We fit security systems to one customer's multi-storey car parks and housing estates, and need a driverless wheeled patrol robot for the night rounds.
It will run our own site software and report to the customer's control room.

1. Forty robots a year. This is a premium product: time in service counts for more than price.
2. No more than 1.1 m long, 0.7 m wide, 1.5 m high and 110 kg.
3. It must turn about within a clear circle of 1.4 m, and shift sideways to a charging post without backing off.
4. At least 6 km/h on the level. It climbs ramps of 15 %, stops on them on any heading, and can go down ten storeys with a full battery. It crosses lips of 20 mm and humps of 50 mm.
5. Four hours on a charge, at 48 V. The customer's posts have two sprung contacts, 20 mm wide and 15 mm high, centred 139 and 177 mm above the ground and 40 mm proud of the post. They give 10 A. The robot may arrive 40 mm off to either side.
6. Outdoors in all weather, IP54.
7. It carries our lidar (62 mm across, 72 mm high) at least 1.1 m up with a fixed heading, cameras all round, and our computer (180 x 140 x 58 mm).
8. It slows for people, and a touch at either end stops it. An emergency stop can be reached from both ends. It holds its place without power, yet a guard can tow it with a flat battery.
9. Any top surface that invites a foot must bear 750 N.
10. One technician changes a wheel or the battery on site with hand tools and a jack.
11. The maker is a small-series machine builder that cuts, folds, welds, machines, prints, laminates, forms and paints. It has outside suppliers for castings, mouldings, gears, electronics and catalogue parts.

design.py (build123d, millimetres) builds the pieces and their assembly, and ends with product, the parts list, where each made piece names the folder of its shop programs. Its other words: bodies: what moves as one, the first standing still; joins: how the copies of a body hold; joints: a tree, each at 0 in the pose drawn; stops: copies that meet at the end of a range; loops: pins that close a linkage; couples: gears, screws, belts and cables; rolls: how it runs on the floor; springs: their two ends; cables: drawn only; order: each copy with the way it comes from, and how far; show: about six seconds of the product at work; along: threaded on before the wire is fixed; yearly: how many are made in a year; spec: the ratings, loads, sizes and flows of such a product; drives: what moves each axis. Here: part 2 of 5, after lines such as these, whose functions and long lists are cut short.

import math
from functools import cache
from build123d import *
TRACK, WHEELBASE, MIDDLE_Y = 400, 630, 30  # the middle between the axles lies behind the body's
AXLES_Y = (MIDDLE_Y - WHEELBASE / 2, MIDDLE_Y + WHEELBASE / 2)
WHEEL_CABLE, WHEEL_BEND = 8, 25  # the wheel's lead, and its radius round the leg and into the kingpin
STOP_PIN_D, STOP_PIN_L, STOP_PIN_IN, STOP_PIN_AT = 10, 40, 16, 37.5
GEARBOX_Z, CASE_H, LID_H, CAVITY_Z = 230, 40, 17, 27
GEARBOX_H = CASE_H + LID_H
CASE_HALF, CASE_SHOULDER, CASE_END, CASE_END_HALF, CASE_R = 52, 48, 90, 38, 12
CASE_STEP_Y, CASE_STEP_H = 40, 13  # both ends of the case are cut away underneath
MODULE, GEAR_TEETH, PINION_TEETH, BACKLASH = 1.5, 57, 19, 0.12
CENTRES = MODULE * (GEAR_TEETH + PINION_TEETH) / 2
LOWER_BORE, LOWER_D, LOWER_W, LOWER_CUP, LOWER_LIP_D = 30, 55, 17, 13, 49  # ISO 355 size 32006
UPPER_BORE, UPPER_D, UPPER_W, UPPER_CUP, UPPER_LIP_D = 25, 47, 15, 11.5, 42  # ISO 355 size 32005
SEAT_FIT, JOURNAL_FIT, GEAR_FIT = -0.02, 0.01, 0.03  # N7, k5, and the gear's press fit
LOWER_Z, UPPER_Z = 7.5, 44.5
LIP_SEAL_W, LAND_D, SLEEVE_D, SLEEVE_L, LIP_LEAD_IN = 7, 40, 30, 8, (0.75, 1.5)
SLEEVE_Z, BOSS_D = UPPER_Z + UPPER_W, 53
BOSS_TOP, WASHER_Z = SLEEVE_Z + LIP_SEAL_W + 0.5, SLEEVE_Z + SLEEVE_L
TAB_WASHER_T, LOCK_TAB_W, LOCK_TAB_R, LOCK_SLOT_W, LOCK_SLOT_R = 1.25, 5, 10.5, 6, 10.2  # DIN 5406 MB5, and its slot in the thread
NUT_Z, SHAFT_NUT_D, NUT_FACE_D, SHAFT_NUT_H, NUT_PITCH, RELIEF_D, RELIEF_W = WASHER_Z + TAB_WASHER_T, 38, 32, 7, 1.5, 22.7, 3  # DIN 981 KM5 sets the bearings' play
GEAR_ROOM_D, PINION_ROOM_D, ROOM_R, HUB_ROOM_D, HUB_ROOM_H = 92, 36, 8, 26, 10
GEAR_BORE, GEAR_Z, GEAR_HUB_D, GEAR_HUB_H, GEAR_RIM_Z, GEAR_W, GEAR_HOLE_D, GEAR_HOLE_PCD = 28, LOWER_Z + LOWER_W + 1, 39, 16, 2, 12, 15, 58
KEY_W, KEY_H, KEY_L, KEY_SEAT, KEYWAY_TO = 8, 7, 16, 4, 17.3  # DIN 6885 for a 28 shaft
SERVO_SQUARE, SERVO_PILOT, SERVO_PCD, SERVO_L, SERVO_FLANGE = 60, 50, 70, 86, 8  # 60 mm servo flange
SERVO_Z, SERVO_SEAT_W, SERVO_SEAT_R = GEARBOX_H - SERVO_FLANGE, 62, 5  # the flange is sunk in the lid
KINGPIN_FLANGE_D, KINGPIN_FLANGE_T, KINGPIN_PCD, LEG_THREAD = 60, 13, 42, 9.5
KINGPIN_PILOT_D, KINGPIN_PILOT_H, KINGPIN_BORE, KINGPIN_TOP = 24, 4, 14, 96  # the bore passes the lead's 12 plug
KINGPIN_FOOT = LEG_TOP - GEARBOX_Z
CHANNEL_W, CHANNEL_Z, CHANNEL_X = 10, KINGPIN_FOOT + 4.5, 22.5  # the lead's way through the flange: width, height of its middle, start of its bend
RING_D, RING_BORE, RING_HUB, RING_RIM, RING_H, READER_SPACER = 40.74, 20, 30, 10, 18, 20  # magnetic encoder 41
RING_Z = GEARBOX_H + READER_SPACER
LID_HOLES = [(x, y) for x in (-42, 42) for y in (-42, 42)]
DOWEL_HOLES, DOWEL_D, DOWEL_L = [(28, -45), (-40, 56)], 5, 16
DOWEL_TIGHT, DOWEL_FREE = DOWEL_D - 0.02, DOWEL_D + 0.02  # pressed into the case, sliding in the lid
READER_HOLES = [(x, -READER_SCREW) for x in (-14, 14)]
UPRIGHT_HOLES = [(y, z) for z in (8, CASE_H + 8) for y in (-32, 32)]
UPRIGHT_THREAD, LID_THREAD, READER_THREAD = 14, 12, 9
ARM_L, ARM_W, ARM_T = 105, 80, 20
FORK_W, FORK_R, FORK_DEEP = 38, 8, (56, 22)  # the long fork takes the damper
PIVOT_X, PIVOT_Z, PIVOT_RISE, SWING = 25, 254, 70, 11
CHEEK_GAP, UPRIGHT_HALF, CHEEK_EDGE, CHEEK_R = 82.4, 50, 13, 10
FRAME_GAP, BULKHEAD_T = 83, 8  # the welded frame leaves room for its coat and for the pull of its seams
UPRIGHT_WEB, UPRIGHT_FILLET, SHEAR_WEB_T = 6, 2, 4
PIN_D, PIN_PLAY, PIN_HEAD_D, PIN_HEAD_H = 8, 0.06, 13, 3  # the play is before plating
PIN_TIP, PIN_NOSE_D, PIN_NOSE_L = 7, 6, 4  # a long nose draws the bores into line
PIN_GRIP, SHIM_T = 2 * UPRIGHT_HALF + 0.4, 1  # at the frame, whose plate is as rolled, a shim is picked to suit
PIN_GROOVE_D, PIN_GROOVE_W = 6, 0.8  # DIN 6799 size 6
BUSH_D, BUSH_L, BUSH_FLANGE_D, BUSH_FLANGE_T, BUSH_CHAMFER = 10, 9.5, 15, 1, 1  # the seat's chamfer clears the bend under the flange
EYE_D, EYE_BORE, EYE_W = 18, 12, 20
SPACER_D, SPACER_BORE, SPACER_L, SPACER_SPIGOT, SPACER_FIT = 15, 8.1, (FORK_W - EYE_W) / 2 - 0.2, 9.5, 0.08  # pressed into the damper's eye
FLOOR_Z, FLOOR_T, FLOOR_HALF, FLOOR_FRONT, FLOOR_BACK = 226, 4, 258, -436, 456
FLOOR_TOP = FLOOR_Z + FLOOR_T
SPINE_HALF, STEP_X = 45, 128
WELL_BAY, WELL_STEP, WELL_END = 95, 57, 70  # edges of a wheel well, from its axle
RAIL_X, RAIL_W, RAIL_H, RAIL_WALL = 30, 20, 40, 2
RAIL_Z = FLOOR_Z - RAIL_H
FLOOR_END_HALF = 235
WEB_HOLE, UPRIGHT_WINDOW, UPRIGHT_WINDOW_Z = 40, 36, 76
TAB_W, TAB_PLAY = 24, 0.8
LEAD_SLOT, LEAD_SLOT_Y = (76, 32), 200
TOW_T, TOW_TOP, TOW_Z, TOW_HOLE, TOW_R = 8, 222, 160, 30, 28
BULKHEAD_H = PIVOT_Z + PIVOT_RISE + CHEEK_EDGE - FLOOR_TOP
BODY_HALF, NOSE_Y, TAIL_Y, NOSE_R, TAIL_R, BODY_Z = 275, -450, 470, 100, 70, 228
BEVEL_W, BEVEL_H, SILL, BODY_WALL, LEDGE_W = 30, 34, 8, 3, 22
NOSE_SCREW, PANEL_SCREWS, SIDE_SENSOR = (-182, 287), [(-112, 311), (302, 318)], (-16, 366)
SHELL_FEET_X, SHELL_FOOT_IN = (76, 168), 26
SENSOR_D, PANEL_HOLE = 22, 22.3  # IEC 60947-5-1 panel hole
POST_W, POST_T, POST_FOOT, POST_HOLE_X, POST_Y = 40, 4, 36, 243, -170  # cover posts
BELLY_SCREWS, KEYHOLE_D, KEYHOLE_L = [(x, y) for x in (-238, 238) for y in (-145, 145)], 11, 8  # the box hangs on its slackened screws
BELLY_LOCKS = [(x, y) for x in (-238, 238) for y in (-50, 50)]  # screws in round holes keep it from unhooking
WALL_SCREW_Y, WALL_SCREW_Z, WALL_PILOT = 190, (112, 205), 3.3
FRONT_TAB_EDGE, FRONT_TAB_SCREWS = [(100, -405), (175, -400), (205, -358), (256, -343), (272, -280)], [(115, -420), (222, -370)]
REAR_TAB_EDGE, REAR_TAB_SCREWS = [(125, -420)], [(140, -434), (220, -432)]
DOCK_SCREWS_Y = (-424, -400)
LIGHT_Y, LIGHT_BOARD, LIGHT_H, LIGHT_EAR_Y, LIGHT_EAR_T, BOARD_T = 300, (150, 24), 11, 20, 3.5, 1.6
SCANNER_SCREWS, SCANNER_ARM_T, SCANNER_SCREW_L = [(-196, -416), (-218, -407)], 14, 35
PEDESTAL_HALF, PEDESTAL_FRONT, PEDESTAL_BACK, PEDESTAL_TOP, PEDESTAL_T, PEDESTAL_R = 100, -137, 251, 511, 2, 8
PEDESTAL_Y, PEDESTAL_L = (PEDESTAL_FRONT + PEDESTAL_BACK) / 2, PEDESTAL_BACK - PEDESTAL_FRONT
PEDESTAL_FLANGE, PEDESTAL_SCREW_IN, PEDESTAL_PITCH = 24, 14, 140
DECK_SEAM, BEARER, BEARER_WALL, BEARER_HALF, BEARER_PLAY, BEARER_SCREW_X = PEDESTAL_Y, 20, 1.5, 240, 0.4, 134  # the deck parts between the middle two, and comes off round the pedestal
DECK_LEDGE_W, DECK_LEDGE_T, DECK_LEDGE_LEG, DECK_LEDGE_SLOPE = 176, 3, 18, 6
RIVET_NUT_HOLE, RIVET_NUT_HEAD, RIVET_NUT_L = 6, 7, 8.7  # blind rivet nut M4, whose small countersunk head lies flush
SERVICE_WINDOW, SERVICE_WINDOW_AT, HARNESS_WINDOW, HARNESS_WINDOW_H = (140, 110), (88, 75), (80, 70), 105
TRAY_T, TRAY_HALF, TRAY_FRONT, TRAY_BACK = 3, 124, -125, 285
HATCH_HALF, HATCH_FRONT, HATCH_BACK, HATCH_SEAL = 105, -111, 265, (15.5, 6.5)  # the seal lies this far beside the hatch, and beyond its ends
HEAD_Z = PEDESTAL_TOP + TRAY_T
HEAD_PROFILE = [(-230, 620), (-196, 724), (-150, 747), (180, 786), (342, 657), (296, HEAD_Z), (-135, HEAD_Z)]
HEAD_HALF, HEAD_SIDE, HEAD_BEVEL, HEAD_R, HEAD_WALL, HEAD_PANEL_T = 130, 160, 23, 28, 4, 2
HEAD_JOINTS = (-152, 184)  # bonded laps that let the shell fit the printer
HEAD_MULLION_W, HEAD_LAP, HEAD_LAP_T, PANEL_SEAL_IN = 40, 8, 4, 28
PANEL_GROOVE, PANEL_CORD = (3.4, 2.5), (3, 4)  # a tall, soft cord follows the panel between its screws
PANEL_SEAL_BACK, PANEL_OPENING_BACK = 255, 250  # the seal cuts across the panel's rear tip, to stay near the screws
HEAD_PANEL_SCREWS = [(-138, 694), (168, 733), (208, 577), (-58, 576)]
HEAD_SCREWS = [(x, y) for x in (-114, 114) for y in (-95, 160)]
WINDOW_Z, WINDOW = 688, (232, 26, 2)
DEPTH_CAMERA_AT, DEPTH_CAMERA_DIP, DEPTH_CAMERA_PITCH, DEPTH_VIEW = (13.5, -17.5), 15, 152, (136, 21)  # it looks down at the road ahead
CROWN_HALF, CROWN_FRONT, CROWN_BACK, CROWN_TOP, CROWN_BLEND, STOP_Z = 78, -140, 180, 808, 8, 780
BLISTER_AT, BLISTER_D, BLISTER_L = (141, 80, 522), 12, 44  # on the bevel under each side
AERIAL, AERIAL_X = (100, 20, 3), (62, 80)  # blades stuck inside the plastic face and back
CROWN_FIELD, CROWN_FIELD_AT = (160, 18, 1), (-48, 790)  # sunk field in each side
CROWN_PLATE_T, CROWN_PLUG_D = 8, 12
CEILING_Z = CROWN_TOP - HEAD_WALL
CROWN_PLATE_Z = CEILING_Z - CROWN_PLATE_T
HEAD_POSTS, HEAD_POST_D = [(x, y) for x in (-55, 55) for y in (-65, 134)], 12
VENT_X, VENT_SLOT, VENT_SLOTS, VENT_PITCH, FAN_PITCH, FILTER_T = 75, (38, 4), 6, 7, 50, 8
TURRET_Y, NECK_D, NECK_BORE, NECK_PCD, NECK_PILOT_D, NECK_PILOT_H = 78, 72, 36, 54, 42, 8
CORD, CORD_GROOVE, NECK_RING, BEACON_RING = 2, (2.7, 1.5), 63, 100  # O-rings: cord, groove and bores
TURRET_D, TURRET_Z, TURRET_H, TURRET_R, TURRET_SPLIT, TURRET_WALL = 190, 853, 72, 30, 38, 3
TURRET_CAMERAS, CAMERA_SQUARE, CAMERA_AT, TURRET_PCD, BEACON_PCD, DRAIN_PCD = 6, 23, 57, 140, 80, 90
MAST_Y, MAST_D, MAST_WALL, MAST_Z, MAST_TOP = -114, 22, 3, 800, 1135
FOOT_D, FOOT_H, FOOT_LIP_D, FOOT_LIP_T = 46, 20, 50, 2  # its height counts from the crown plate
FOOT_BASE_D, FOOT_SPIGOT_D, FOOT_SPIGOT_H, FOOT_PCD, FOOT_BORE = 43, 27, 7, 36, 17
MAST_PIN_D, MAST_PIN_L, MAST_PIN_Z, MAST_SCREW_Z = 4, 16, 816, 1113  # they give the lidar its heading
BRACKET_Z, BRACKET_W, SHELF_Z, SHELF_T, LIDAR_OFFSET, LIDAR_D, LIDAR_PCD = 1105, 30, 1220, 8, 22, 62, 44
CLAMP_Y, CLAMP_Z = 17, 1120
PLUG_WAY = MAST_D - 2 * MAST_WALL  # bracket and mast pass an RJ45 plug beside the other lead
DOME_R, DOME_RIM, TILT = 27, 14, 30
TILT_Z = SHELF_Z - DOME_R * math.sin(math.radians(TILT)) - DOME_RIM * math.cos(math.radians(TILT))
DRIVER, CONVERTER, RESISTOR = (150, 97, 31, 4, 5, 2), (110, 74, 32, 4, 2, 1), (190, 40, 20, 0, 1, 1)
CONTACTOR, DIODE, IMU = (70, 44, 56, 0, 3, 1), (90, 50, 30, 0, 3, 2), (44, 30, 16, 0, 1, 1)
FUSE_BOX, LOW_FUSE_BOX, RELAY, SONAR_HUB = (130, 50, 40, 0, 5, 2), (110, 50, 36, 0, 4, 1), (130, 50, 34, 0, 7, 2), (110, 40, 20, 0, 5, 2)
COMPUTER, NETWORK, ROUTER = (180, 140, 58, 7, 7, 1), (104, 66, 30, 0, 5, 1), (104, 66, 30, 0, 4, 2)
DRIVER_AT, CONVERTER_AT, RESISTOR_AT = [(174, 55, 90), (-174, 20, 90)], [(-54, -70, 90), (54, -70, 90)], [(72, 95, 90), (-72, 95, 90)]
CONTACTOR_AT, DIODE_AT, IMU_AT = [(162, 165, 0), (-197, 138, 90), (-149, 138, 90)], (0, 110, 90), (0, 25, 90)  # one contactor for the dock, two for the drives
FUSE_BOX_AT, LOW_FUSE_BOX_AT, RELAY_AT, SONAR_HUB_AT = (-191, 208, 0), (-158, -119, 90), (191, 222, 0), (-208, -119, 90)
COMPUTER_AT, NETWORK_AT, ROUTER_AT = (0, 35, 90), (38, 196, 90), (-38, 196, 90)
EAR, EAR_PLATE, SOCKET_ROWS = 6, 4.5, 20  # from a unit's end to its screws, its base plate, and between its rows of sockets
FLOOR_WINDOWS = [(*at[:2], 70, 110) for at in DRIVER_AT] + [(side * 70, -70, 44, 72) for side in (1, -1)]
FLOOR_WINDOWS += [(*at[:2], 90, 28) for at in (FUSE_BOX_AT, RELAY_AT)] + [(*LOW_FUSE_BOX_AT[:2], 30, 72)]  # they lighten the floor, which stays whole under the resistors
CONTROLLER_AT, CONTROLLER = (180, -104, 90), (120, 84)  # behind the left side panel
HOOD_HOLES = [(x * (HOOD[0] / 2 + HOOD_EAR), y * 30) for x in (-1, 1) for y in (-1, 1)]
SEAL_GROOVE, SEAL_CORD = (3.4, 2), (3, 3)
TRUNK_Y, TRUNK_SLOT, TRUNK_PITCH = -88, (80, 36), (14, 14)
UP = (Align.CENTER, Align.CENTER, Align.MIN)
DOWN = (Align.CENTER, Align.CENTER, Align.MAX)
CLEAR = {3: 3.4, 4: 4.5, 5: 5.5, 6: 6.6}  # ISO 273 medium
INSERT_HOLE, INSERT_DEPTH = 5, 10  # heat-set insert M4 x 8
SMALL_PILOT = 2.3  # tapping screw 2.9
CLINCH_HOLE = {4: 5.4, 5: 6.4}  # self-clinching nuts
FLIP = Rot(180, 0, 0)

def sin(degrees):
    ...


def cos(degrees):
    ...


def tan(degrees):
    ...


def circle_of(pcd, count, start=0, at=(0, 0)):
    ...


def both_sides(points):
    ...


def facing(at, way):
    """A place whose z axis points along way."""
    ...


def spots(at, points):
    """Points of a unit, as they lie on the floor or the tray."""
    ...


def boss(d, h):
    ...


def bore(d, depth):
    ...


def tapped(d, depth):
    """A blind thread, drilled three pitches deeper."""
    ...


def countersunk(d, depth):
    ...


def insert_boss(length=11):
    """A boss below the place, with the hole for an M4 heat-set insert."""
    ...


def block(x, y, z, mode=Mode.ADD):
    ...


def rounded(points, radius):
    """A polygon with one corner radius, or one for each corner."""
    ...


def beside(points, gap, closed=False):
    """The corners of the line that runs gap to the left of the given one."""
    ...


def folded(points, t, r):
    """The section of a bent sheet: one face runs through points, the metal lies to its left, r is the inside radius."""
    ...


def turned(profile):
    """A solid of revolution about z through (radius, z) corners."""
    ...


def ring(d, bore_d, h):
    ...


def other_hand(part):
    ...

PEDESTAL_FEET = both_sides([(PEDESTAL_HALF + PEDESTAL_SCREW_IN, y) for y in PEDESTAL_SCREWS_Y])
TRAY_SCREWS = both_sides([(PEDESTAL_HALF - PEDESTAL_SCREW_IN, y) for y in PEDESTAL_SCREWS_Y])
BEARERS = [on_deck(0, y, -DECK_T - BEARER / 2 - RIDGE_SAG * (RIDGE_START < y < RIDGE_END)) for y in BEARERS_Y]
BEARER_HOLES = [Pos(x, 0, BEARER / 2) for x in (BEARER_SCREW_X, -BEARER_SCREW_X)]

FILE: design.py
@cache
def make_pedestal_half_left():
    x, y, t = PEDESTAL_HALF, PEDESTAL_L / 2, PEDESTAL_T
    low, span = FLOOR_TOP + 2 * t, PEDESTAL_L / 2 - 40
    with BuildPart() as half:
        with BuildSketch(Plane.XY.offset(low)):
            add(folded([(0, -y), (x, -y), (x, y), (0, y)], t, PEDESTAL_R))
        extrude(amount=PEDESTAL_TOP - low)
        block((x - t, x), (-span - t, span + t), (PEDESTAL_TOP - 3 * t, PEDESTAL_TOP), Mode.SUBTRACT)  # bend reliefs
        with BuildSketch(Plane.XZ):
            add(folded([(x + PEDESTAL_FLANGE, FLOOR_TOP + t), (x, FLOOR_TOP + t), (x, PEDESTAL_TOP), (x - PEDESTAL_FLANGE, PEDESTAL_TOP)], t, t))
        extrude(amount=span, both=True)
        with BuildSketch(Plane.YZ.offset(x)):  # cable and service windows under the deck
            with Locations((0, FLOOR_TOP)), Locations(*both_sides([SERVICE_WINDOW_AT])):
                RectangleRounded(*SERVICE_WINDOW, 15)
        extrude(amount=-t, mode=Mode.SUBTRACT)
        with BuildSketch(Plane.XZ):  # the harness runs fore and aft through here
            with Locations((0, FLOOR_TOP + HARNESS_WINDOW_H)):
                RectangleRounded(*HARNESS_WINDOW, 12)
        extrude(amount=y, both=True, mode=Mode.SUBTRACT)
        with Locations(*[Pos(x, -PEDESTAL_Y, 0) * bearer * Pos(0, 0, BEARER_PLAY / 2) for bearer in BEARERS]):  # the bearers lie on the lower edges
            Box(4 * t, BEARER + BEARER_PLAY, BEARER + BEARER_PLAY, mode=Mode.SUBTRACT)
        for k in (-1, 0, 1):
            with Locations((x + PEDESTAL_SCREW_IN, k * PEDESTAL_PITCH, FLOOR_TOP + t)):
                bore(CLEAR[4] + 0.5, t)
            with Locations((x - PEDESTAL_SCREW_IN, k * PEDESTAL_PITCH, PEDESTAL_TOP)):
                bore(CLINCH_HOLE[5], t)
    return half.part


def make_pedestal_half_right():
    return other_hand(make_pedestal_half_left())


def make_deck_bearer():
    with BuildPart() as bearer:
        with BuildSketch(Plane.YZ):
            Rectangle(BEARER, BEARER)
            Rectangle(BEARER - 2 * BEARER_WALL, BEARER - 2 * BEARER_WALL, mode=Mode.SUBTRACT)
        extrude(amount=BEARER_HALF, both=True)
        with Locations(*BEARER_HOLES):
            CounterSinkHole(RIVET_NUT_HOLE / 2, RIVET_NUT_HEAD / 2, BEARER_WALL, 90)
    return bearer.part


def make_deck_ledge():
    """Its back lies on the pedestal at y = 0, and the deck rests on its tip at z = 0."""
    with BuildPart() as ledge:
        with BuildSketch(Plane.YZ):
            add(folded([(DECK_LEDGE_LEG, 0), (0, DECK_LEDGE_LEG * tan(DECK_LEDGE_SLOPE)), (0, -DECK_LEDGE_LEG)], DECK_LEDGE_T, DECK_LEDGE_T))
        extrude(amount=DECK_LEDGE_W / 2, both=True)
    return ledge.part


def head_outline(inset):
    return rounded(beside(HEAD_PROFILE, -inset, closed=True), HEAD_R - inset if inset < HEAD_R - 2 else 2)


@cache
def head_body(wall=0):
    """The faceted head, or what lies wall inside its skin."""
    run, slant = HEAD_SIDE - HEAD_HALF, math.hypot(HEAD_SIDE - HEAD_HALF, HEAD_BEVEL)
    crease = HEAD_HALF - wall * (slant - run) / HEAD_BEVEL
    edge = wall + (HEAD_SIDE - wall - crease) * HEAD_BEVEL / run
    with BuildPart() as body:
        for x, inset in ((wall - HEAD_SIDE, edge), (-crease, wall), (crease, wall), (HEAD_SIDE - wall, edge)):
            with BuildSketch(Plane.YZ.offset(x)):
                add(head_outline(inset))
        loft(ruled=True)
    return body.part


def on_facet(k, along, x=0):
    """A place on the head's facet that starts at corner k, with z pointing out."""
    (y0, z0), (y1, z1) = HEAD_PROFILE[k], HEAD_PROFILE[k + 1]
    return facing((x, y0 + (y1 - y0) * along, z0 + (z1 - z0) * along), (0, z0 - z1, y1 - y0))


AT_WINDOW = on_facet(0, (WINDOW_Z - HEAD_PROFILE[0][1]) / (HEAD_PROFILE[1][1] - HEAD_PROFILE[0][1]))
FACE_LEAN = math.degrees(math.atan2(HEAD_PROFILE[1][0] - HEAD_PROFILE[0][0], HEAD_PROFILE[1][1] - HEAD_PROFILE[0][1]))
DEPTH_CAMERA = AT_WINDOW * Pos(0, *DEPTH_CAMERA_AT) * Rot(FACE_LEAN + DEPTH_CAMERA_DIP, 0, 0)
AT_FAN, AT_SPEAKER, AT_OUTLET = (on_facet(4, 0.5, x) for x in (-VENT_X, 0, VENT_X))
STOP_BUTTONS = [facing((0, CROWN_FRONT, STOP_Z), (0, -1, 0)), on_facet(3, 0.5)]
AERIALS = [on_facet(0, 0.28, side * AERIAL_X[0]) * Pos(0, 0, -HEAD_WALL) * FLIP for side in (1, -1)]  # two lie across and two upright
AERIALS += [on_facet(3, 0.5, side * AERIAL_X[1]) * Pos(0, 0, -HEAD_WALL) * Rot(0, 0, 90) * FLIP for side in (1, -1)]
ROOF = (-HEAD_HALF, HEAD_HALF), (-300, 400), (WINDOW_Z, CROWN_TOP + 5)  # bonded to the sides along the two creases
FAN_HOLES = circle_of(FAN_PITCH * math.sqrt(2), 4, 45)
FOOT_HOLES = circle_of(FOOT_PCD, 2, 30) + circle_of(FOOT_PCD, 2, -30)  # on both sides of the stop switch
NECK_HOLES = circle_of(NECK_PCD, 4, 45)
PANEL_PLACES = [facing((side * HEAD_SIDE, y, z), (side, 0, 0)) for side in (1, -1) for y, z in HEAD_PANEL_SCREWS]


def head_openings():
    """Service openings behind the panels, and the opening over the tray."""
    with BuildSketch() as opening:
        add(rounded(beside(HEAD_PROFILE[:1] + HEAD_PROFILE[2:], -HEAD_BEVEL - 24, closed=True), 12))
        with Locations(*HEAD_PANEL_SCREWS):
            Circle(17, mode=Mode.SUBTRACT)
        with Locations(*[(y, HEAD_Z) for y in HEAD_JOINTS]):
            Rectangle(HEAD_MULLION_W, 600, mode=Mode.SUBTRACT)
        split(bisect_by=Plane.YZ.offset(PANEL_OPENING_BACK), keep=Keep.BOTTOM)
        fillet(opening.vertices().group_by(Axis.X)[-1], 12)
    with BuildPart() as openings:
        extrude(Plane.YZ * opening.sketch, amount=HEAD_SIDE + 1, both=True)
        with BuildSketch(Plane.XY.offset(HEAD_Z - 1)):
            with Locations((0, (HATCH_FRONT + HATCH_BACK) / 2)):
                Rectangle(2 * HATCH_HALF, HATCH_BACK - HATCH_FRONT)
        extrude(amount=12)
    return openings.part


def neck_holes(top, deep):
    """Through the crown, and through the plate under it."""
    with Locations((0, TURRET_Y, top)):
        bore(NECK_PILOT_D + 0.4, deep)
        with Locations(*NECK_HOLES):
            bore(CLEAR[5], deep)


def ring_groove(ring_bore):
    """For an O-ring, under the place."""
    with Locations((0, 0, -CORD_GROOVE[1])):
        add(ring(ring_bore + CORD + CORD_GROOVE[0], ring_bore + CORD - CORD_GROOVE[0], CORD_GROOVE[1]), mode=Mode.SUBTRACT)


def hatch_seal_line(w):
    with BuildSketch() as line:
        with Locations((0, (HATCH_FRONT + HATCH_BACK) / 2)):
            for out, mode in ((w / 2, Mode.ADD), (-w / 2, Mode.SUBTRACT)):
                RectangleRounded(2 * (HATCH_HALF + HATCH_SEAL[0] + out), HATCH_BACK - HATCH_FRONT + 2 * (HATCH_SEAL[1] + out), 10 + out, mode=mode)
    return line.sketch


def panel_seal_line(w):
    with BuildSketch() as line:
        for out, mode in ((w / 2, Mode.ADD), (-w / 2, Mode.SUBTRACT)):
            with BuildSketch(mode=mode) as within:
                add(head_outline(PANEL_SEAL_IN - out))
                split(bisect_by=Plane.YZ.offset(PANEL_SEAL_BACK + out), keep=Keep.BOTTOM)
                fillet(within.vertices().group_by(Axis.X)[-1], 10 + out)
    return line.sketch


def crown_blend():
    """Rounds the foot of the crown's sides into the roof, and runs out toward its corners."""
    reach, length = CROWN_HALF + CROWN_BLEND, CROWN_BACK - CROWN_FRONT - 30
    with BuildPart() as blend:
        with BuildSketch(Plane.XY.offset(-1)):
            RectangleRounded(2 * reach, length, 2 * CROWN_BLEND)
        extrude(amount=CROWN_BLEND)
        with Locations(*[Pos(x, 0, CROWN_BLEND - 0.2) * Rot(90, 0, 0) for x in (reach - 0.2, 0.2 - reach)]):
            Cylinder(CROWN_BLEND, length + 2, mode=Mode.SUBTRACT)
    return blend.part


def blister():
    with BuildPart() as bump:
        Cylinder(BLISTER_D / 2, BLISTER_L, rotation=(90, 0, 0))
        fillet(bump.edges().filter_by(GeomType.CIRCLE), BLISTER_D / 2 - 1)
    return bump.part


@cache
def head_shell():
    length, middle = CROWN_BACK - CROWN_FRONT, (CROWN_FRONT + CROWN_BACK) / 2
    with BuildPart() as shell:
        with BuildSketch(Plane.XY.offset(CROWN_TOP)):
            with Locations((0, middle)):
                RectangleRounded(2 * CROWN_HALF, length, 6)
        extrude(amount=-75)
        fillet(shell.edges().group_by(Axis.Z)[-1], 2)
        add(head_body())
        with Locations(on_facet(2, 0.51)):
            add(crown_blend())
        with Locations(*[(side * BLISTER_AT[0], *BLISTER_AT[1:]) for side in (1, -1)]):
            add(blister())
        add(head_body(HEAD_WALL), mode=Mode.SUBTRACT)
        with BuildSketch(Plane.XY.offset(CROWN_TOP - HEAD_WALL)):
            with Locations((0, middle)):
                RectangleRounded(2 * (CROWN_HALF - HEAD_WALL), length - 2 * HEAD_WALL, 2)
        extrude(amount=-75, mode=Mode.SUBTRACT)
        add(head_openings(), mode=Mode.SUBTRACT)
        for side in (1, -1):
            extrude(Plane.YZ.offset(side * HEAD_SIDE) * panel_seal_line(PANEL_GROOVE[0]), amount=PANEL_GROOVE[1], dir=(-side, 0, 0), mode=Mode.SUBTRACT)
            with BuildSketch(Plane.YZ.offset(side * CROWN_HALF)):
                with Locations(CROWN_FIELD_AT):
                    SlotOverall(*CROWN_FIELD[:2])
            extrude(amount=-side * CROWN_FIELD[2], mode=Mode.SUBTRACT)
        with Locations(*PANEL_PLACES, *[Pos(x, y, HEAD_Z) * FLIP for x, y in HEAD_SCREWS]):
            insert_boss()
        extrude(Pos(0, 0, HEAD_Z) * hatch_seal_line(SEAL_GROOVE[0]), amount=SEAL_GROOVE[1], dir=(0, 0, 1), mode=Mode.SUBTRACT)
        with Locations(*STOP_BUTTONS):
            bore(PANEL_HOLE, HEAD_WALL + 0.5)
    return shell.part


def head_section(y0, y1):
    with BuildPart() as section:
        add(head_shell())
        block((-200, 200), (y0, y1), (HEAD_Z - 5, CROWN_TOP + 5), Mode.INTERSECT)
    return section.part


def make_head_face():
    with BuildPart() as face:
        add(head_section(-300, 0))
        with BuildSketch(Plane.YZ):  # the chin runs on between the two sides
            Polygon((HEAD_JOINTS[0], HEAD_PROFILE[0][1]), (0, HEAD_PROFILE[0][1]), (0, CROWN_TOP), (HEAD_JOINTS[0], CROWN_TOP), align=None)
        extrude(amount=HEAD_SIDE, both=True, mode=Mode.SUBTRACT)
        for side in (1, -1):
            block((side * (HATCH_HALF - 0.2), side * HEAD_SIDE), (HEAD_JOINTS[0], 0), (HEAD_Z, CROWN_TOP), Mode.SUBTRACT)
        with Locations(*[DEPTH_CAMERA * Pos(x, 0, 0) * FLIP for x in (-DEPTH_CAMERA_PITCH / 2, DEPTH_CAMERA_PITCH / 2)]):
            Cylinder(4, 20, align=DOWN)
            bore(SMALL_PILOT, 9)
        with BuildSketch(Plane(AT_WINDOW)):
            RectangleRounded(WINDOW[0] + 0.6, WINDOW[1] + 0.6, 10.3)
        extrude(amount=WINDOW[2], both=True, mode=Mode.SUBTRACT)
        with BuildSketch(Plane(AT_WINDOW)):
            RectangleRounded(*DEPTH_VIEW, 4)
        extrude(amount=-HEAD_WALL - 1, mode=Mode.SUBTRACT)
    return face.part


@cache
def head_middle():
    with BuildPart() as middle:
        add(head_section(*HEAD_JOINTS))
        for y, way in zip(HEAD_JOINTS, (-1, 1)):  # laps inside the face and the back
            for outer, span in ((HEAD_WALL - 1, (y - way * (HEAD_LAP - 2), y - way * 0.2)), (HEAD_WALL + 0.1, (y - way * 3, y + way * HEAD_LAP))):
                with BuildPart():
                    add(head_body(outer))
                    block((-HEAD_SIDE, HEAD_SIDE), span, (HEAD_Z, CROWN_TOP), Mode.INTERSECT)
                    add(head_body(HEAD_WALL + HEAD_LAP_T), mode=Mode.SUBTRACT)
                    add(head_openings(), mode=Mode.SUBTRACT)
    return middle.part


def make_head_roof():
    with BuildPart() as roof:
        add(head_middle())
        block(*ROOF, Mode.INTERSECT)
        neck_holes(CROWN_TOP, HEAD_WALL)
        with Locations((0, TURRET_Y, CROWN_TOP)):
            ring_groove(NECK_RING)
        with Locations((0, MAST_Y, CROWN_TOP)):  # the mast's foot passes through, with an O-ring under its lip
            bore(FOOT_BASE_D + 0.4, HEAD_WALL)
            bore(FOOT_BASE_D + 2 * CORD_GROOVE[0], CORD_GROOVE[1] - FOOT_LIP_GAP)
        with Locations(*[(*at, CROWN_TOP) for at in HEAD_POSTS]):
            bore(CROWN_PLUG_D, HEAD_WALL)
    return roof.part


@cache
def make_head_side_left():
    with BuildPart() as side:
        add(head_middle())
        split(bisect_by=Plane.YZ.offset(HATCH_HALF))
        block(*ROOF, Mode.SUBTRACT)
    return side.part


def make_head_side_right():
    return other_hand(make_head_side_left())


def make_head_back():
    with BuildPart() as back:
        add(head_section(HEAD_JOINTS[1], 400))
        for place in (AT_FAN, AT_SPEAKER, AT_OUTLET):
            with BuildSketch(Plane(place)):
                with GridLocations(0, VENT_PITCH, 1, VENT_SLOTS):
                    SlotOverall(*VENT_SLOT)
            extrude(amount=-HEAD_WALL - 1, mode=Mode.SUBTRACT)
            with Locations(*[place * Pos(x, y, 0) for x, y in FAN_HOLES]):
                bore(CLEAR[4], HEAD_WALL + 1)
    return back.part


def make_head_panel():
    with BuildPart() as panel:
        with BuildSketch():
            add(head_outline(HEAD_BEVEL + 0.5))
            with Locations(*HEAD_PANEL_SCREWS):
                Circle(CLEAR[4] / 2, mode=Mode.SUBTRACT)
        extrude(amount=HEAD_PANEL_T)
    return panel.part


def make_head_window():
    with BuildPart() as window:
        with BuildSketch():
            RectangleRounded(WINDOW[0], WINDOW[1], 10)
        extrude(amount=WINDOW[2])
    return window.part


def ears(at, unit):
    """The two screw holes of a bought unit."""
    return spots(at, both_sides([(unit[0] / 2 - EAR, 0)]))


TRAY_NUTS = ears(COMPUTER_AT, COMPUTER) + ears(NETWORK_AT, NETWORK) + ears(ROUTER_AT, ROUTER)


def make_head_tray():
    with BuildPart() as tray:
        with BuildSketch():
            with Locations((0, (TRAY_FRONT + TRAY_BACK) / 2)):
                RectangleRounded(2 * TRAY_HALF, TRAY_BACK - TRAY_FRONT, 12)
            with Locations((0, TRUNK_Y)):  # for the sealed cable entry
                SlotOverall(*TRUNK_SLOT, mode=Mode.SUBTRACT)
            for holes, d in ((TRAY_SCREWS + HEAD_POSTS, CLEAR[5]), (HEAD_SCREWS, CLEAR[4]), (TRAY_NUTS, CLINCH_HOLE[4])):
                with Locations(*holes):
                    Circle(d / 2, mode=Mode.SUBTRACT)
        extrude(amount=TRAY_T)
    return tray.part


HEAD_POST_L, POST_THREAD = CROWN_PLATE_Z - HEAD_Z, 12


def make_head_post():
    with BuildPart() as post:
        boss(HEAD_POST_D, HEAD_POST_L)
        with Locations(FLIP, Pos(0, 0, HEAD_POST_L)):
            tapped(5, POST_THREAD)
    return post.part


def make_crown_plate():
    with BuildPart() as plate:
        with BuildSketch(Plane.XY.offset(CROWN_PLATE_Z)):
            with Locations((0, (CROWN_FRONT + CROWN_BACK) / 2 - 6)):
                RectangleRounded(2 * CROWN_HALF - 18, CROWN_BACK - CROWN_FRONT - 24, 8)
        extrude(amount=CROWN_PLATE_T)
        neck_holes(CEILING_Z, CROWN_PLATE_T)
        with Locations((0, MAST_Y, CEILING_Z)):
            bore(FOOT_SPIGOT_D + 0.4, CROWN_PLATE_T)
            with Locations(*FOOT_HOLES):
                bore(CLEAR[4], CROWN_PLATE_T)
        with Locations(*[(*at, CEILING_Z) for at in HEAD_POSTS]):
            countersunk(5, CROWN_PLATE_T)
    return plate.part


NECK_H, NECK_THREAD = TURRET_Z - CROWN_TOP, 12
NECK_PROFILE = [(NECK_PILOT_D / 2 - 0.5, -NECK_PILOT_H), (NECK_PILOT_D / 2, 0.5 - NECK_PILOT_H), (NECK_PILOT_D / 2, 0), (NECK_D / 2 - 0.5, 0), (NECK_D / 2, 0.5)]
NECK_PROFILE += [(r, NECK_H - z) for r, z in reversed(NECK_PROFILE)]


def make_neck():
    with BuildPart() as neck:
        add(turned([(NECK_BORE / 2, -NECK_PILOT_H), *NECK_PROFILE, (NECK_BORE / 2, NECK_H + NECK_PILOT_H)]))
        with Locations(*[Pos(x, y, NECK_H) for x, y in NECK_HOLES], *[Pos(x, y, 0) * FLIP for x, y in NECK_HOLES]):
            tapped(5, NECK_THREAD)
    return neck.part


TURRET_HOLES, BEACON_HOLES = circle_of(TURRET_PCD, 3, 30), circle_of(BEACON_PCD, 3, 60)
CAMERA_PLACES = [Rot(0, 0, 360 * k / TURRET_CAMERAS) * Pos(CAMERA_AT, 0, TURRET_SPLIT) * Rot(0, 90, 0) for k in range(TURRET_CAMERAS)]  # the mast stands between two
CAMERA_LEADS, WIFI_LEAD = circle_of(24, TURRET_CAMERAS), circle_of(10, 1, 30)[0]


def turret_drum(wall):
    r = TURRET_D / 2 - wall
    with BuildPart() as drum:
        with BuildSketch(Plane.XZ):
            add(rounded([(0, wall), (r, wall), (r, TURRET_H - wall), (0, TURRET_H - wall)], [0, TURRET_R - wall, TURRET_R - wall, 0]))
        revolve(axis=Axis.Z)
    return drum.part


@cache
def turret_shell():
    """Bowl and cap as one, with a cradle for each camera."""
    with BuildPart() as room:
        add(turret_drum(TURRET_WALL))
        with Locations(*[place * Pos(0, 0, 10) for place in CAMERA_PLACES]):
            Box(2 * TURRET_H, 6, 18, mode=Mode.SUBTRACT)
            Box(CAMERA_SQUARE + 6, CAMERA_SQUARE + 6, 26, mode=Mode.SUBTRACT)
        with Locations(*TURRET_HOLES):
            Cylinder(7, TURRET_H, align=UP, mode=Mode.SUBTRACT)
    with BuildPart() as shell:
        add(turret_drum(0))
        add(room.part, mode=Mode.SUBTRACT)
        with Locations(*CAMERA_PLACES):
            with Locations((0, 0, 10)):
                Box(CAMERA_SQUARE + 0.3, CAMERA_SQUARE + 0.3, 20.3, mode=Mode.SUBTRACT)
            with Locations((0, 0, 45)):
                bore(18.6, 30)
            bore(12, 5)
    return shell.part


def make_turret_bowl():
    with BuildPart() as bowl:
        add(turret_shell())
        split(bisect_by=Plane.XY.offset(TURRET_SPLIT), keep=Keep.BOTTOM)
        with Locations((0, 0, TURRET_WALL)):
            bore(NECK_PILOT_D + 0.4, TURRET_WALL)
            with Locations(*NECK_HOLES):
                bore(CLEAR[5], TURRET_WALL)
            with Locations(*circle_of(DRAIN_PCD, 3, 60)):  # drains; the neck's pilot stands above them
                bore(4, TURRET_WALL)
        with Locations(*[(x, y, TURRET_SPLIT) for x, y in TURRET_HOLES]):
            bore(INSERT_HOLE, INSERT_DEPTH + 2)
    return bowl.part


def make_turret_cap():
    with BuildPart() as cap:
        add(turret_shell())
        split(bisect_by=Plane.XY.offset(TURRET_SPLIT), keep=Keep.TOP)
        with Locations((0, 0, TURRET_H)):
            bore(14, TURRET_WALL)
            ring_groove(BEACON_RING)
            with Locations(*BEACON_HOLES):
                bore(CLEAR[4], TURRET_WALL)
            with Locations(*TURRET_HOLES):
                bore(CLEAR[4], TURRET_H)
                bore(8.5, TURRET_H - TURRET_SPLIT - 8)
    return cap.part


FOOT_LIP_GAP, FOOT_THREAD = 0.2, 13  # the foot stands on the crown plate, not on the roof
FOOT_LIP_Z, SOCKET_Z = HEAD_WALL + FOOT_LIP_GAP, MAST_Z - CEILING_Z
FOOT_UNDER = [(FOOT_SPIGOT_D / 2 - 0.5, -FOOT_SPIGOT_H), (FOOT_SPIGOT_D / 2, 0.5 - FOOT_SPIGOT_H), (FOOT_SPIGOT_D / 2, 0), (FOOT_BASE_D / 2 - 0.5, 0), (FOOT_BASE_D / 2, 0.5),
              (FOOT_BASE_D / 2, FOOT_LIP_Z), (FOOT_LIP_D / 2, FOOT_LIP_Z)]
FOOT_OVER = [(FOOT_LIP_D / 2, FOOT_LIP_Z + FOOT_LIP_T), (FOOT_D / 2, FOOT_LIP_Z + FOOT_LIP_T), (FOOT_D / 2, FOOT_H - 1), (FOOT_D / 2 - 1, FOOT_H)]
FOOT_SOCKET = [(MAST_D / 2 + 0.55, FOOT_H), (MAST_D / 2 + 0.05, FOOT_H - 0.5), (MAST_D / 2 + 0.05, SOCKET_Z), (FOOT_BORE / 2, SOCKET_Z), (FOOT_BORE / 2, -FOOT_SPIGOT_H)]
FOOT_PIN, MAST_PIN_HOLE = facing((FOOT_D / 2, 0, MAST_PIN_Z - CEILING_Z), (1, 0, 0)), MAST_PIN_D - 0.02
MAST_HOLES = [facing((MAST_D / 2, 0, z - MAST_Z), (1, 0, 0)) for z in (MAST_PIN_Z, MAST_SCREW_Z)]

def make_mast_foot():
    with BuildPart() as foot:
        add(turned(FOOT_UNDER + FOOT_OVER + FOOT_SOCKET))
        with Locations(*[Pos(x, y, 0) * FLIP for x, y in FOOT_HOLES]):
            tapped(4, FOOT_THREAD)
        with Locations(FOOT_PIN):
            bore(MAST_PIN_HOLE, FOOT_D / 2)
    return foot.part


def make_mast():
    with BuildPart() as mast:
        with BuildSketch():
            Circle(MAST_D / 2)
            Circle(MAST_D / 2 - MAST_WALL, mode=Mode.SUBTRACT)
        extrude(amount=MAST_TOP - MAST_Z)
        for place, d in zip(MAST_HOLES, (MAST_PIN_D + 0.02, 4)):
            with Locations(place):
                bore(d, MAST_D / 2)
    return mast.part


LIDAR_HOLES = circle_of(LIDAR_PCD, 2, 0, (0, LIDAR_OFFSET))
EAR_X, EAR_T = DOME_R + 0.8, 5


def make_mast_bracket():
    top, half = SHELF_Z + SHELF_T, BRACKET_W / 2
    side = [(-48, BRACKET_Z), (23, BRACKET_Z), (23, 1134), (10, 1141), (-8, 1141), (-17, 1166), (-17, top), (-50, top), (-50, 1194), (-37, 1184), (-35, 1139), (-48, 1137)]
    with BuildPart() as bracket:
        with BuildSketch(Plane.YZ):
            add(rounded(side, 2))
        extrude(amount=half, both=True)
        with Locations((0, LIDAR_OFFSET, SHELF_Z)):
            boss(LIDAR_D + 4, SHELF_T)
        with BuildSketch(Plane.XY.offset(SHELF_Z)):
            Polygon((half, -40), (LIDAR_D / 2, LIDAR_OFFSET - 10), (-LIDAR_D / 2, LIDAR_OFFSET - 10), (-half, -40), align=None)
        extrude(amount=SHELF_T)
        with BuildSketch(Plane.XY.offset(TILT_Z)):  # fork for the camera
            add(folded([(-EAR_X - EAR_T, LIDAR_OFFSET), (-EAR_X - EAR_T, -22), (EAR_X + EAR_T, -22), (EAR_X + EAR_T, LIDAR_OFFSET)], EAR_T, 12))
        extrude(amount=6, both=True)
        with Locations(*[facing((s * (EAR_X + EAR_T), LIDAR_OFFSET, TILT_Z), (s, 0, 0)) for s in (1, -1)]):
            Cylinder(6, EAR_T, align=DOWN)
            bore(4.3, EAR_T)
        with Locations((0, 0, MAST_TOP)):
            bore(MAST_D + 0.1, MAST_TOP - BRACKET_Z)
        with Locations((0, 0, MAST_TOP + 12)):
            bore(PLUG_WAY, 12)
        block((-PLUG_WAY / 2, PLUG_WAY / 2), (-30, -12), (MAST_TOP + 6, top), Mode.SUBTRACT)  # channel for the lidar's lead and its plug
        block((-PLUG_WAY / 2, PLUG_WAY / 2), (-30, 0), (MAST_TOP + 6, MAST_TOP + 35), Mode.SUBTRACT)
        block((-0.75, 0.75), (0, 30), (BRACKET_Z, MAST_TOP + 10), Mode.SUBTRACT)  # clamp slit
        with Locations(facing((half, CLAMP_Y, CLAMP_Z), (1, 0, 0))):
            bore(CLEAR[4], BRACKET_W)
        with Locations(facing((half, 0, MAST_SCREW_Z), (1, 0, 0))):
            bore(4.2, half)
        with Locations(*[Pos(x, y, SHELF_Z) * FLIP for x, y in LIDAR_HOLES]):
            bore(CLEAR[3], SHELF_T)
            bore(6.5, 4)
    return bracket.part


# ---------------------------------------------------------------- frame

BULKHEAD_Y = [y + side * (FRAME_GAP + BULKHEAD_T) / 2 for y in AXLES_Y for side in (-1, 1)]
SHELL_FEET = [(s * x, y) for y in (NOSE_Y + SHELL_FOOT_IN, TAIL_Y - SHELL_FOOT_IN) for s in (1, -1) for x in SHELL_FEET_X]
BUMPER_SCREWS = both_sides(FRONT_TAB_SCREWS) + both_sides([(x, -y) for x, y in REAR_TAB_SCREWS])
POST_SCREWS = both_sides([(POST_HOLE_X, POST_Y + dy) for dy in (-10, 10)])
BELLY_FEET, LOCK_FEET = ([(x, MIDDLE_Y + y) for x, y in holes] for holes in (BELLY_SCREWS, BELLY_LOCKS))
UNITS = [(DRIVER_AT, DRIVER), (CONVERTER_AT, CONVERTER), (RESISTOR_AT, RESISTOR), (CONTACTOR_AT, CONTACTOR), ([DIODE_AT], DIODE), ([IMU_AT], IMU),
         ([FUSE_BOX_AT], FUSE_BOX), ([LOW_FUSE_BOX_AT], LOW_FUSE_BOX), ([RELAY_AT], RELAY), ([SONAR_HUB_AT], SONAR_HUB)]
UNIT_SCREWS = [hole for places, unit in UNITS for at in places for hole in ears(at, unit)]
HOOD_SCREWS = spots(CONTROLLER_AT, HOOD_HOLES)
FLOOR_THREADS = {6: BUMPER_SCREWS + LOCK_FEET, 5: BELLY_FEET, 4: PEDESTAL_FEET + UNIT_SCREWS + HOOD_SCREWS + POST_SCREWS + SCANNER_SCREWS}
LIGHTS_Y = (MIDDLE_Y - LIGHT_Y, MIDDLE_Y + LIGHT_Y)
RAIL_HOLES = {WALL_PILOT: DOCK_SCREWS_Y, SMALL_PILOT: [y + way * LIGHT_EAR_Y for y in LIGHTS_Y for way in (-1, 1)]}


def make_floor():
    well = [(FLOOR_END_HALF, -WELL_END), (SPINE_HALF, -WELL_END), (SPINE_HALF, WELL_STEP), (STEP_X, WELL_STEP), (STEP_X, WELL_BAY), (FLOOR_HALF, WELL_BAY)]
    nose = [(FLOOR_END_HALF - 50, FLOOR_FRONT), (FLOOR_END_HALF, FLOOR_FRONT + 25)]
    tail = [(FLOOR_END_HALF, FLOOR_BACK - 14), (FLOOR_END_HALF - 25, FLOOR_BACK)]
    half = [*nose, *[(x, AXLES_Y[0] + y) for x, y in well], *[(x, AXLES_Y[1] - y) for x, y in reversed(well)], *tail]
    with BuildPart() as floor:
        with BuildSketch():
            add(rounded(half + [(-x, y) for x, y in reversed(half)], 6))
            for x, y, *size in FLOOR_WINDOWS:
                with Locations((x, y)):
                    RectangleRounded(*size, 12, mode=Mode.SUBTRACT)
            with Locations((0, LEAD_SLOT_Y)):
                SlotOverall(*LEAD_SLOT, rotation=90, mode=Mode.SUBTRACT)
            with Locations(*[(0, y) for y in BULKHEAD_Y]):
                Rectangle(TAB_W + TAB_PLAY, BULKHEAD_T + TAB_PLAY, mode=Mode.SUBTRACT)
            for d, holes in (*FLOOR_THREADS.items(), (CLEAR[4], SHELL_FEET)):
                with Locations(*holes):
                    Circle(d / 2, mode=Mode.SUBTRACT)
        extrude(amount=FLOOR_T)
    return floor.part


def make_rail():
    with BuildPart() as rail:
        with BuildSketch(Plane.XZ.offset(-FLOOR_BACK)):
            RectangleRounded(RAIL_W, RAIL_H, 2 * RAIL_WALL)
            RectangleRounded(RAIL_W - 2 * RAIL_WALL, RAIL_H - 2 * RAIL_WALL, RAIL_WALL, mode=Mode.SUBTRACT)
        extrude(amount=FLOOR_BACK - FLOOR_FRONT)
        for d, places in RAIL_HOLES.items():
            with Locations(*[Pos(0, y, -RAIL_H / 2) * FLIP for y in places]):
                bore(d, RAIL_WALL + 1)
    return rail.part


BULKHEAD_HOLES = [(x, PIVOT_Z - FLOOR_TOP + rise) for x in (-PIVOT_X, PIVOT_X) for rise in (0, PIVOT_RISE)]


def make_bulkhead():
    x = PIVOT_X + CHEEK_EDGE
    with BuildPart() as bulkhead:
        with BuildSketch():
            add(rounded([(-x, 0), (x, 0), (x, BULKHEAD_H), (-x, BULKHEAD_H)], [0, 0, CHEEK_EDGE, CHEEK_EDGE]))
            Rectangle(TAB_W, FLOOR_T - 0.5, align=(Align.CENTER, Align.MAX))
            with Locations(*BULKHEAD_HOLES):
                Circle(PIN_D / 2, mode=Mode.SUBTRACT)
        extrude(amount=BULKHEAD_T)
    return bulkhead.part


def make_shear_web():
    with BuildPart() as web:
        with BuildSketch():
            Rectangle(FRAME_GAP, BULKHEAD_H - 6)
            Circle(WEB_HOLE / 2, mode=Mode.SUBTRACT)
        extrude(amount=SHEAR_WEB_T)
    return web.part


def make_tow_eye():
    """Closes the rails at the tail, and takes the tow bar, which a collar and a pin hold on both sides."""
    x = RAIL_X + RAIL_W / 2
    with BuildPart() as eye:
        with BuildSketch():
            Polygon((-x, TOW_TOP - TOW_Z), (-x, RAIL_Z - TOW_Z), (-TOW_R, 0), (TOW_R, 0), (x, RAIL_Z - TOW_Z), (x, TOW_TOP - TOW_Z), align=None)
            Circle(TOW_R)
            Circle(TOW_HOLE / 2, mode=Mode.SUBTRACT)
        extrude(amount=TOW_T)
    return eye.part


@cache
def make_cover_post_left():
    x, z = BODY_HALF - BODY_WALL, NOSE_SCREW[1] - FLOOR_TOP
    with BuildPart() as post:
        with BuildSketch(Plane.XZ):
            add(folded([(x - POST_FOOT, 0), (x - 13, 0), (x, 13), (x, z + 9)], POST_T, POST_T))
        extrude(amount=POST_W / 2, both=True)
        with Locations(*[(POST_HOLE_X, y - POST_Y, POST_T) for _, y in POST_SCREWS[:2]]):
            bore(CLEAR[4], POST_T)
        with Locations(facing((x, NOSE_SCREW[0] - POST_Y, z), (1, 0, 0))):
            bore(4, POST_T)
    return post.part


def make_cover_post_right():
    return other_hand(make_cover_post_left())


# ---------------------------------------------------------------- suspension

def forks():
    """The two openings of a wishbone, run out past its ends."""
    with BuildSketch() as openings:
        for x0, x1 in ((-ARM_T - FORK_R, FORK_DEEP[0]), (ARM_L - FORK_DEEP[1], ARM_L + ARM_T + FORK_R)):
            with Locations(((x0 + x1) / 2, 0)):
                RectangleRounded(x1 - x0, FORK_W, FORK_R)
    return openings.sketch


BUSH_SEATS = [facing((x, side * ARM_W / 2, 0), (0, side, 0)) for x in (0, ARM_L) for side in (1, -1)]


def make_wishbone():
    with BuildPart() as arm:
        with BuildSketch(Plane.XZ):
            with Locations((ARM_L / 2, 0)):
                SlotCenterToCenter(ARM_L, ARM_T)
            with Locations((0, 0), (ARM_L, 0)):
                Circle(BUSH_D / 2, mode=Mode.SUBTRACT)
        extrude(amount=ARM_W / 2, both=True)
        extrude(forks(), amount=ARM_T, both=True, mode=Mode.SUBTRACT)
        with Locations(*BUSH_SEATS):
            Cone(BUSH_D / 2, BUSH_D / 2 + BUSH_CHAMFER, BUSH_CHAMFER, align=DOWN, mode=Mode.SUBTRACT)
    return arm.part


UPRIGHT_PIVOTS = [(PIVOT_X + ARM_L - TRACK / 2, PIVOT_Z - GEARBOX_Z + rise) for rise in (0, PIVOT_RISE)]
UPRIGHT_TIP, UPRIGHT_H = UPRIGHT_PIVOTS[0][0] - CHEEK_EDGE, UPRIGHT_PIVOTS[1][1] + CHEEK_EDGE


def make_upright():
    web, gap = -CASE_HALF - UPRIGHT_WEB, CHEEK_GAP / 2
    with BuildPart() as upright:
        block((UPRIGHT_TIP, -CASE_HALF), (-UPRIGHT_HALF, UPRIGHT_HALF), (0, UPRIGHT_H))
        fillet(upright.edges().filter_by(Axis.Y).group_by(Axis.X)[0], CHEEK_R)
        with BuildSketch():
            add(rounded([(UPRIGHT_TIP, -gap), (web, -gap), (web, gap), (UPRIGHT_TIP, gap)], [0, UPRIGHT_FILLET, UPRIGHT_FILLET, 0]))
        extrude(amount=UPRIGHT_H, mode=Mode.SUBTRACT)
        with Locations(*[facing((x, UPRIGHT_HALF, z), (0, 1, 0)) for x, z in UPRIGHT_PIVOTS]):
            bore(PIN_D, 2 * UPRIGHT_HALF)
        with Locations(*[facing((-CASE_HALF, *at), (1, 0, 0)) for at in UPRIGHT_HOLES]):
            bore(CLEAR[6], UPRIGHT_WEB)
        with Locations(facing((-CASE_HALF, 0, UPRIGHT_WINDOW_Z), (1, 0, 0))):
            bore(UPRIGHT_WINDOW, UPRIGHT_WEB)
    return upright.part


PIN_R, PIN_END = (PIN_D - PIN_PLAY) / 2, -PIN_GRIP - PIN_TIP
PIN_PROFILE = [(PIN_NOSE_D / 2, PIN_END), (PIN_R, PIN_END + PIN_NOSE_L), (PIN_R, 0), (PIN_HEAD_D / 2, 0), (PIN_HEAD_D / 2, PIN_HEAD_H - 0.5), (PIN_HEAD_D / 2 - 0.5, PIN_HEAD_H)]


def make_pivot_pin():
    with BuildPart() as pin:
        add(turned([(0, PIN_END), *PIN_PROFILE, (0, PIN_HEAD_H)]))
        with BuildSketch(Plane.XY.offset(-PIN_GRIP)):
            Circle(PIN_D)
            Circle(PIN_GROOVE_D / 2, mode=Mode.SUBTRACT)
        extrude(amount=-PIN_GROOVE_W, mode=Mode.SUBTRACT)
    return pin.part


SPIGOT_R = (EYE_BORE + SPACER_FIT) / 2
SPACER_PROFILE = [(SPIGOT_R - 0.5, -SPACER_SPIGOT), (SPIGOT_R, 0.5 - SPACER_SPIGOT), (SPIGOT_R, 0), (SPACER_D / 2, 0), (SPACER_D / 2, SPACER_L - 1), (SPACER_D / 2 - 1, SPACER_L)]


def make_eye_spacer():
    """A shouldered bush: two in each eye make the damper as wide as the fork."""
    return turned([(SPACER_BORE / 2, -SPACER_SPIGOT), *SPACER_PROFILE, (SPACER_BORE / 2, SPACER_L)])


# ---------------------------------------------------------------- steering

def case_outline():
    half = [(CASE_HALF, -CASE_HALF), (CASE_HALF, CASE_SHOULDER + 4), (CASE_END_HALF, CASE_END)]
    return rounded(half + [(-x, y) for x, y in reversed(half)], CASE_R)


def gear_room():
    with BuildSketch() as room:
        Circle(GEAR_ROOM_D / 2)
        with Locations((0, CENTRES)):
            Circle(PINION_ROOM_D / 2)
        fillet(room.vertices().filter_by(lambda v: 20 < v.Y < CENTRES - 1), ROOM_R)
    return room.sketch


def servo_seat():
    """Open toward the end of the lid."""
    with BuildSketch() as seat:
        with Locations((0, BOSS_D / 2)):
            RectangleRounded(SERVO_SEAT_W, CASE_END, SERVO_SEAT_R, align=(Align.CENTER, Align.MIN))
    return seat.sketch


def upright_threads(z0, z1):
    """On both flanks, so that one gearbox serves all four corners."""
    return [facing((side * CASE_HALF, y, z), (side, 0, 0)) for side in (1, -1) for y, z in UPRIGHT_HOLES if z0 < z < z1]


SERVO_HOLES, LEG_HOLES, LEAD_IN = circle_of(SERVO_PCD, 4, 45, (0, CENTRES)), circle_of(KINGPIN_PCD, 4, 45), 0.5
STOP_PIN_HOLES, STOP_PIN_HOLE = both_sides([(STOP_PIN_AT, 0)]), STOP_PIN_D - 0.02  # the pin goes into the inboard one


def bearing_seat(d, deep, lip_d):
    """Under the place: one bore for a cup and its seal, with its lead-in, and the bore of its shoulder."""
    bore(d + SEAT_FIT, deep)
    bore(lip_d, CASE_H)
    Cone((d + SEAT_FIT) / 2, (d + SEAT_FIT) / 2 + LEAD_IN, LEAD_IN, align=DOWN, mode=Mode.SUBTRACT)


def make_gear_case():
    with BuildPart() as case:
        extrude(case_outline(), amount=CASE_H, dir=(0, 0, 1))
        extrude(Pos(0, 0, CASE_H) * gear_room(), amount=CASE_H - CAVITY_Z, dir=(0, 0, -1), mode=Mode.SUBTRACT)
        with Locations((0, CENTRES, CAVITY_Z)):
            bore(HUB_ROOM_D, HUB_ROOM_H)
        for way in (1, -1):
            block((-CASE_HALF, CASE_HALF), (way * CASE_STEP_Y, way * CASE_END), (0, CASE_STEP_H), Mode.SUBTRACT)
        with Locations(FLIP):
            bearing_seat(LOWER_D, LOWER_Z + LOWER_W, LOWER_LIP_D)
            with Locations(*STOP_PIN_HOLES):
                bore(STOP_PIN_HOLE, STOP_PIN_IN)
                bore(STOP_PIN_D - 0.2, STOP_PIN_IN + 1)
        with Locations(*[(x, y, CASE_H) for x, y in LID_HOLES]):
            tapped(5, LID_THREAD)
        with Locations(*[(x, y, CASE_H) for x, y in DOWEL_HOLES]):
            bore(DOWEL_TIGHT, DOWEL_L / 2 + 1)
            bore(DOWEL_D - 0.2, DOWEL_L / 2 + 2)
        with Locations(*upright_threads(0, CASE_H)):
            tapped(6, UPRIGHT_THREAD)
    return case.part


def make_gear_lid():
    with BuildPart() as lid:
        extrude(Pos(0, 0, CASE_H) * case_outline(), amount=LID_H, dir=(0, 0, 1))
        with Locations((0, 0, GEARBOX_H)):
            boss(BOSS_D, BOSS_TOP - GEARBOX_H)
        extrude(Pos(0, 0, SERVO_Z) * servo_seat(), amount=SERVO_FLANGE, mode=Mode.SUBTRACT)
        with Locations((0, 0, BOSS_TOP)):
            bearing_seat(UPPER_D, BOSS_TOP - UPPER_Z, UPPER_LIP_D)
        for holes, d in (([(0, CENTRES)], SERVO_PILOT), (LID_HOLES, CLEAR[5]), (DOWEL_HOLES, DOWEL_FREE), (SERVO_HOLES, 5)):
            with Locations(*[(x, y, GEARBOX_H) for x, y in holes]):
                bore(d, LID_H)
        with Locations(*[(x, y, GEARBOX_H) for x, y in READER_HOLES]):
            tapped(3, READER_THREAD)
        with Locations(*upright_threads(CASE_H, GEARBOX_H)):
            tapped(6, UPRIGHT_THREAD)
    return lid.part


def shaft_step(d, start, end, lead_in=(LEAD_IN, LEAD_IN)):
    """Corners of a length of shaft, with a lead-in at its upper end."""
    return [(d / 2, start), (d / 2, end - lead_in[1]), (d / 2 - lead_in[0], end)]


FLANGE_TOP, KEY_Z, RELIEF_Z = KINGPIN_FOOT + KINGPIN_FLANGE_T, GEAR_Z + LEAD_IN + KEY_L / 2, WASHER_Z - RELIEF_W
PILOT_R, PILOT_END = KINGPIN_PILOT_D / 2 - 0.03, KINGPIN_FOOT - KINGPIN_PILOT_H
KINGPIN_SEATS = [(LAND_D, FLANGE_TOP, LOWER_Z), (LOWER_BORE + JOURNAL_FIT, LOWER_Z, GEAR_Z), (GEAR_BORE + GEAR_FIT, GEAR_Z, UPPER_Z - 0.3), (UPPER_BORE + JOURNAL_FIT, UPPER_Z - 0.3, RELIEF_Z + 1)]
LOCK_SLOT = (WASHER_Z - 0.5, RING_Z + LOCK_SLOT_W / 2)  # between the middles of its round ends; the upper one lies beyond the thread


def kingpin_profile(stock=0):
    """The seal's land and the three seats are ground; stock is what the lathe leaves on their diameters."""
    land, lower, gear, (upper_d, start, end) = [(d + stock, z0, z1) for d, z0, z1 in KINGPIN_SEATS]
    return [(PILOT_R - LEAD_IN, PILOT_END), (PILOT_R, PILOT_END + LEAD_IN), (PILOT_R, KINGPIN_FOOT), *shaft_step(KINGPIN_FLANGE_D, KINGPIN_FOOT, FLANGE_TOP),
            *shaft_step(*land, LIP_LEAD_IN), *shaft_step(*lower), *shaft_step(*gear), (upper_d / 2, start), (upper_d / 2, end),
            (UPPER_BORE / 2, end + 1), (UPPER_BORE / 2, RING_Z - 1.2), (RELIEF_D / 2, RING_Z), *shaft_step(RING_BORE, RING_Z, KINGPIN_TOP)]


def cable_channel():
    """Open underneath; its round roof runs in from the flange's rim and sweeps up into the bore."""
    bend = Axis((CHANNEL_X, 0, CHANNEL_Z + WHEEL_BEND), (0, 1, 0))
    with BuildPart() as channel:
        with BuildSketch(Plane.YZ.offset(CHANNEL_X)) as section:
            with Locations((0, CHANNEL_Z)):
                Circle(CHANNEL_W / 2)
                Rectangle(CHANNEL_W, WHEEL_BEND, align=(Align.CENTER, Align.MAX))
        revolve(axis=bend, revolution_arc=90)
        extrude(section.sketch, amount=KINGPIN_FLANGE_D / 2, dir=(1, 0, 0))
        split(bisect_by=Plane.YZ)
    return channel.part


def make_kingpin():
    with BuildPart() as kingpin:
        add(turned([(KINGPIN_BORE / 2, PILOT_END), *kingpin_profile(), (KINGPIN_BORE / 2, KINGPIN_TOP)]))
        with Locations((0, 0, RELIEF_Z)):  # run-out of the nut's thread
            add(ring(UPPER_BORE + 1, RELIEF_D, RELIEF_W), mode=Mode.SUBTRACT)
        with BuildSketch(Plane.YZ.offset(GEAR_BORE / 2 - KEY_SEAT)):
            with Locations((0, KEY_Z)):
                SlotOverall(KEY_L, KEY_W, rotation=90)
        extrude(amount=KEY_H, mode=Mode.SUBTRACT)
        with BuildSketch(Plane.YZ.offset(LOCK_SLOT_R)):  # for the washer's inner tab
            with Locations((0, sum(LOCK_SLOT) / 2)):
                SlotCenterToCenter(LOCK_SLOT[1] - LOCK_SLOT[0], LOCK_SLOT_W, rotation=90)
        extrude(amount=UPPER_BORE / 2, mode=Mode.SUBTRACT)
        add(cable_channel(), mode=Mode.SUBTRACT)
        with Locations(*[Pos(x, y, KINGPIN_FOOT) * FLIP for x, y in LEG_HOLES]):
            tapped(6, LEG_THREAD)
    return kingpin.part


def sleeve_profile(stock=0):
    """Its top lies above the seal's dust lip, so its lead-in is short."""
    r = (SLEEVE_D + stock) / 2
    return [(r, 0), (r, SLEEVE_L - LEAD_IN), (r - LEAD_IN, SLEEVE_L)]


def make_seal_sleeve():
    return turned([(UPPER_BORE / 2, 0), *sleeve_profile(), (UPPER_BORE / 2, SLEEVE_L)])


def teeth(count):
    """Involute teeth of 20 degrees, the first on +x."""
    pitch_r = MODULE * count / 2
    base, root, tip = pitch_r * cos(20), pitch_r - 1.25 * MODULE, pitch_r + MODULE

    def point(r, turn, side):
        roll = math.acos(min(base / r, 1))
        half = math.degrees((math.pi * MODULE - BACKLASH) / (4 * pitch_r) + tan(20) - math.radians(20) - math.tan(roll) + roll)
        return (r * cos(turn + side * half), r * sin(turn + side * half))

    radii = [root + (tip - root) * k / 4 for k in range(5)]
    with BuildSketch() as outline:
        with BuildLine():
            for k in range(count):
                turn = 360 * k / count
                Spline(*[point(r, turn, -1) for r in radii])
                Line(point(tip, turn, -1), point(tip, turn, 1))
                Spline(*[point(r, turn, 1) for r in reversed(radii)])
                Line(point(root, turn, 1), point(root, turn + 360 / count, -1))
        make_face()
    return outline.sketch


GEAR_HOLES = circle_of(GEAR_HOLE_PCD, 8, 22.5)
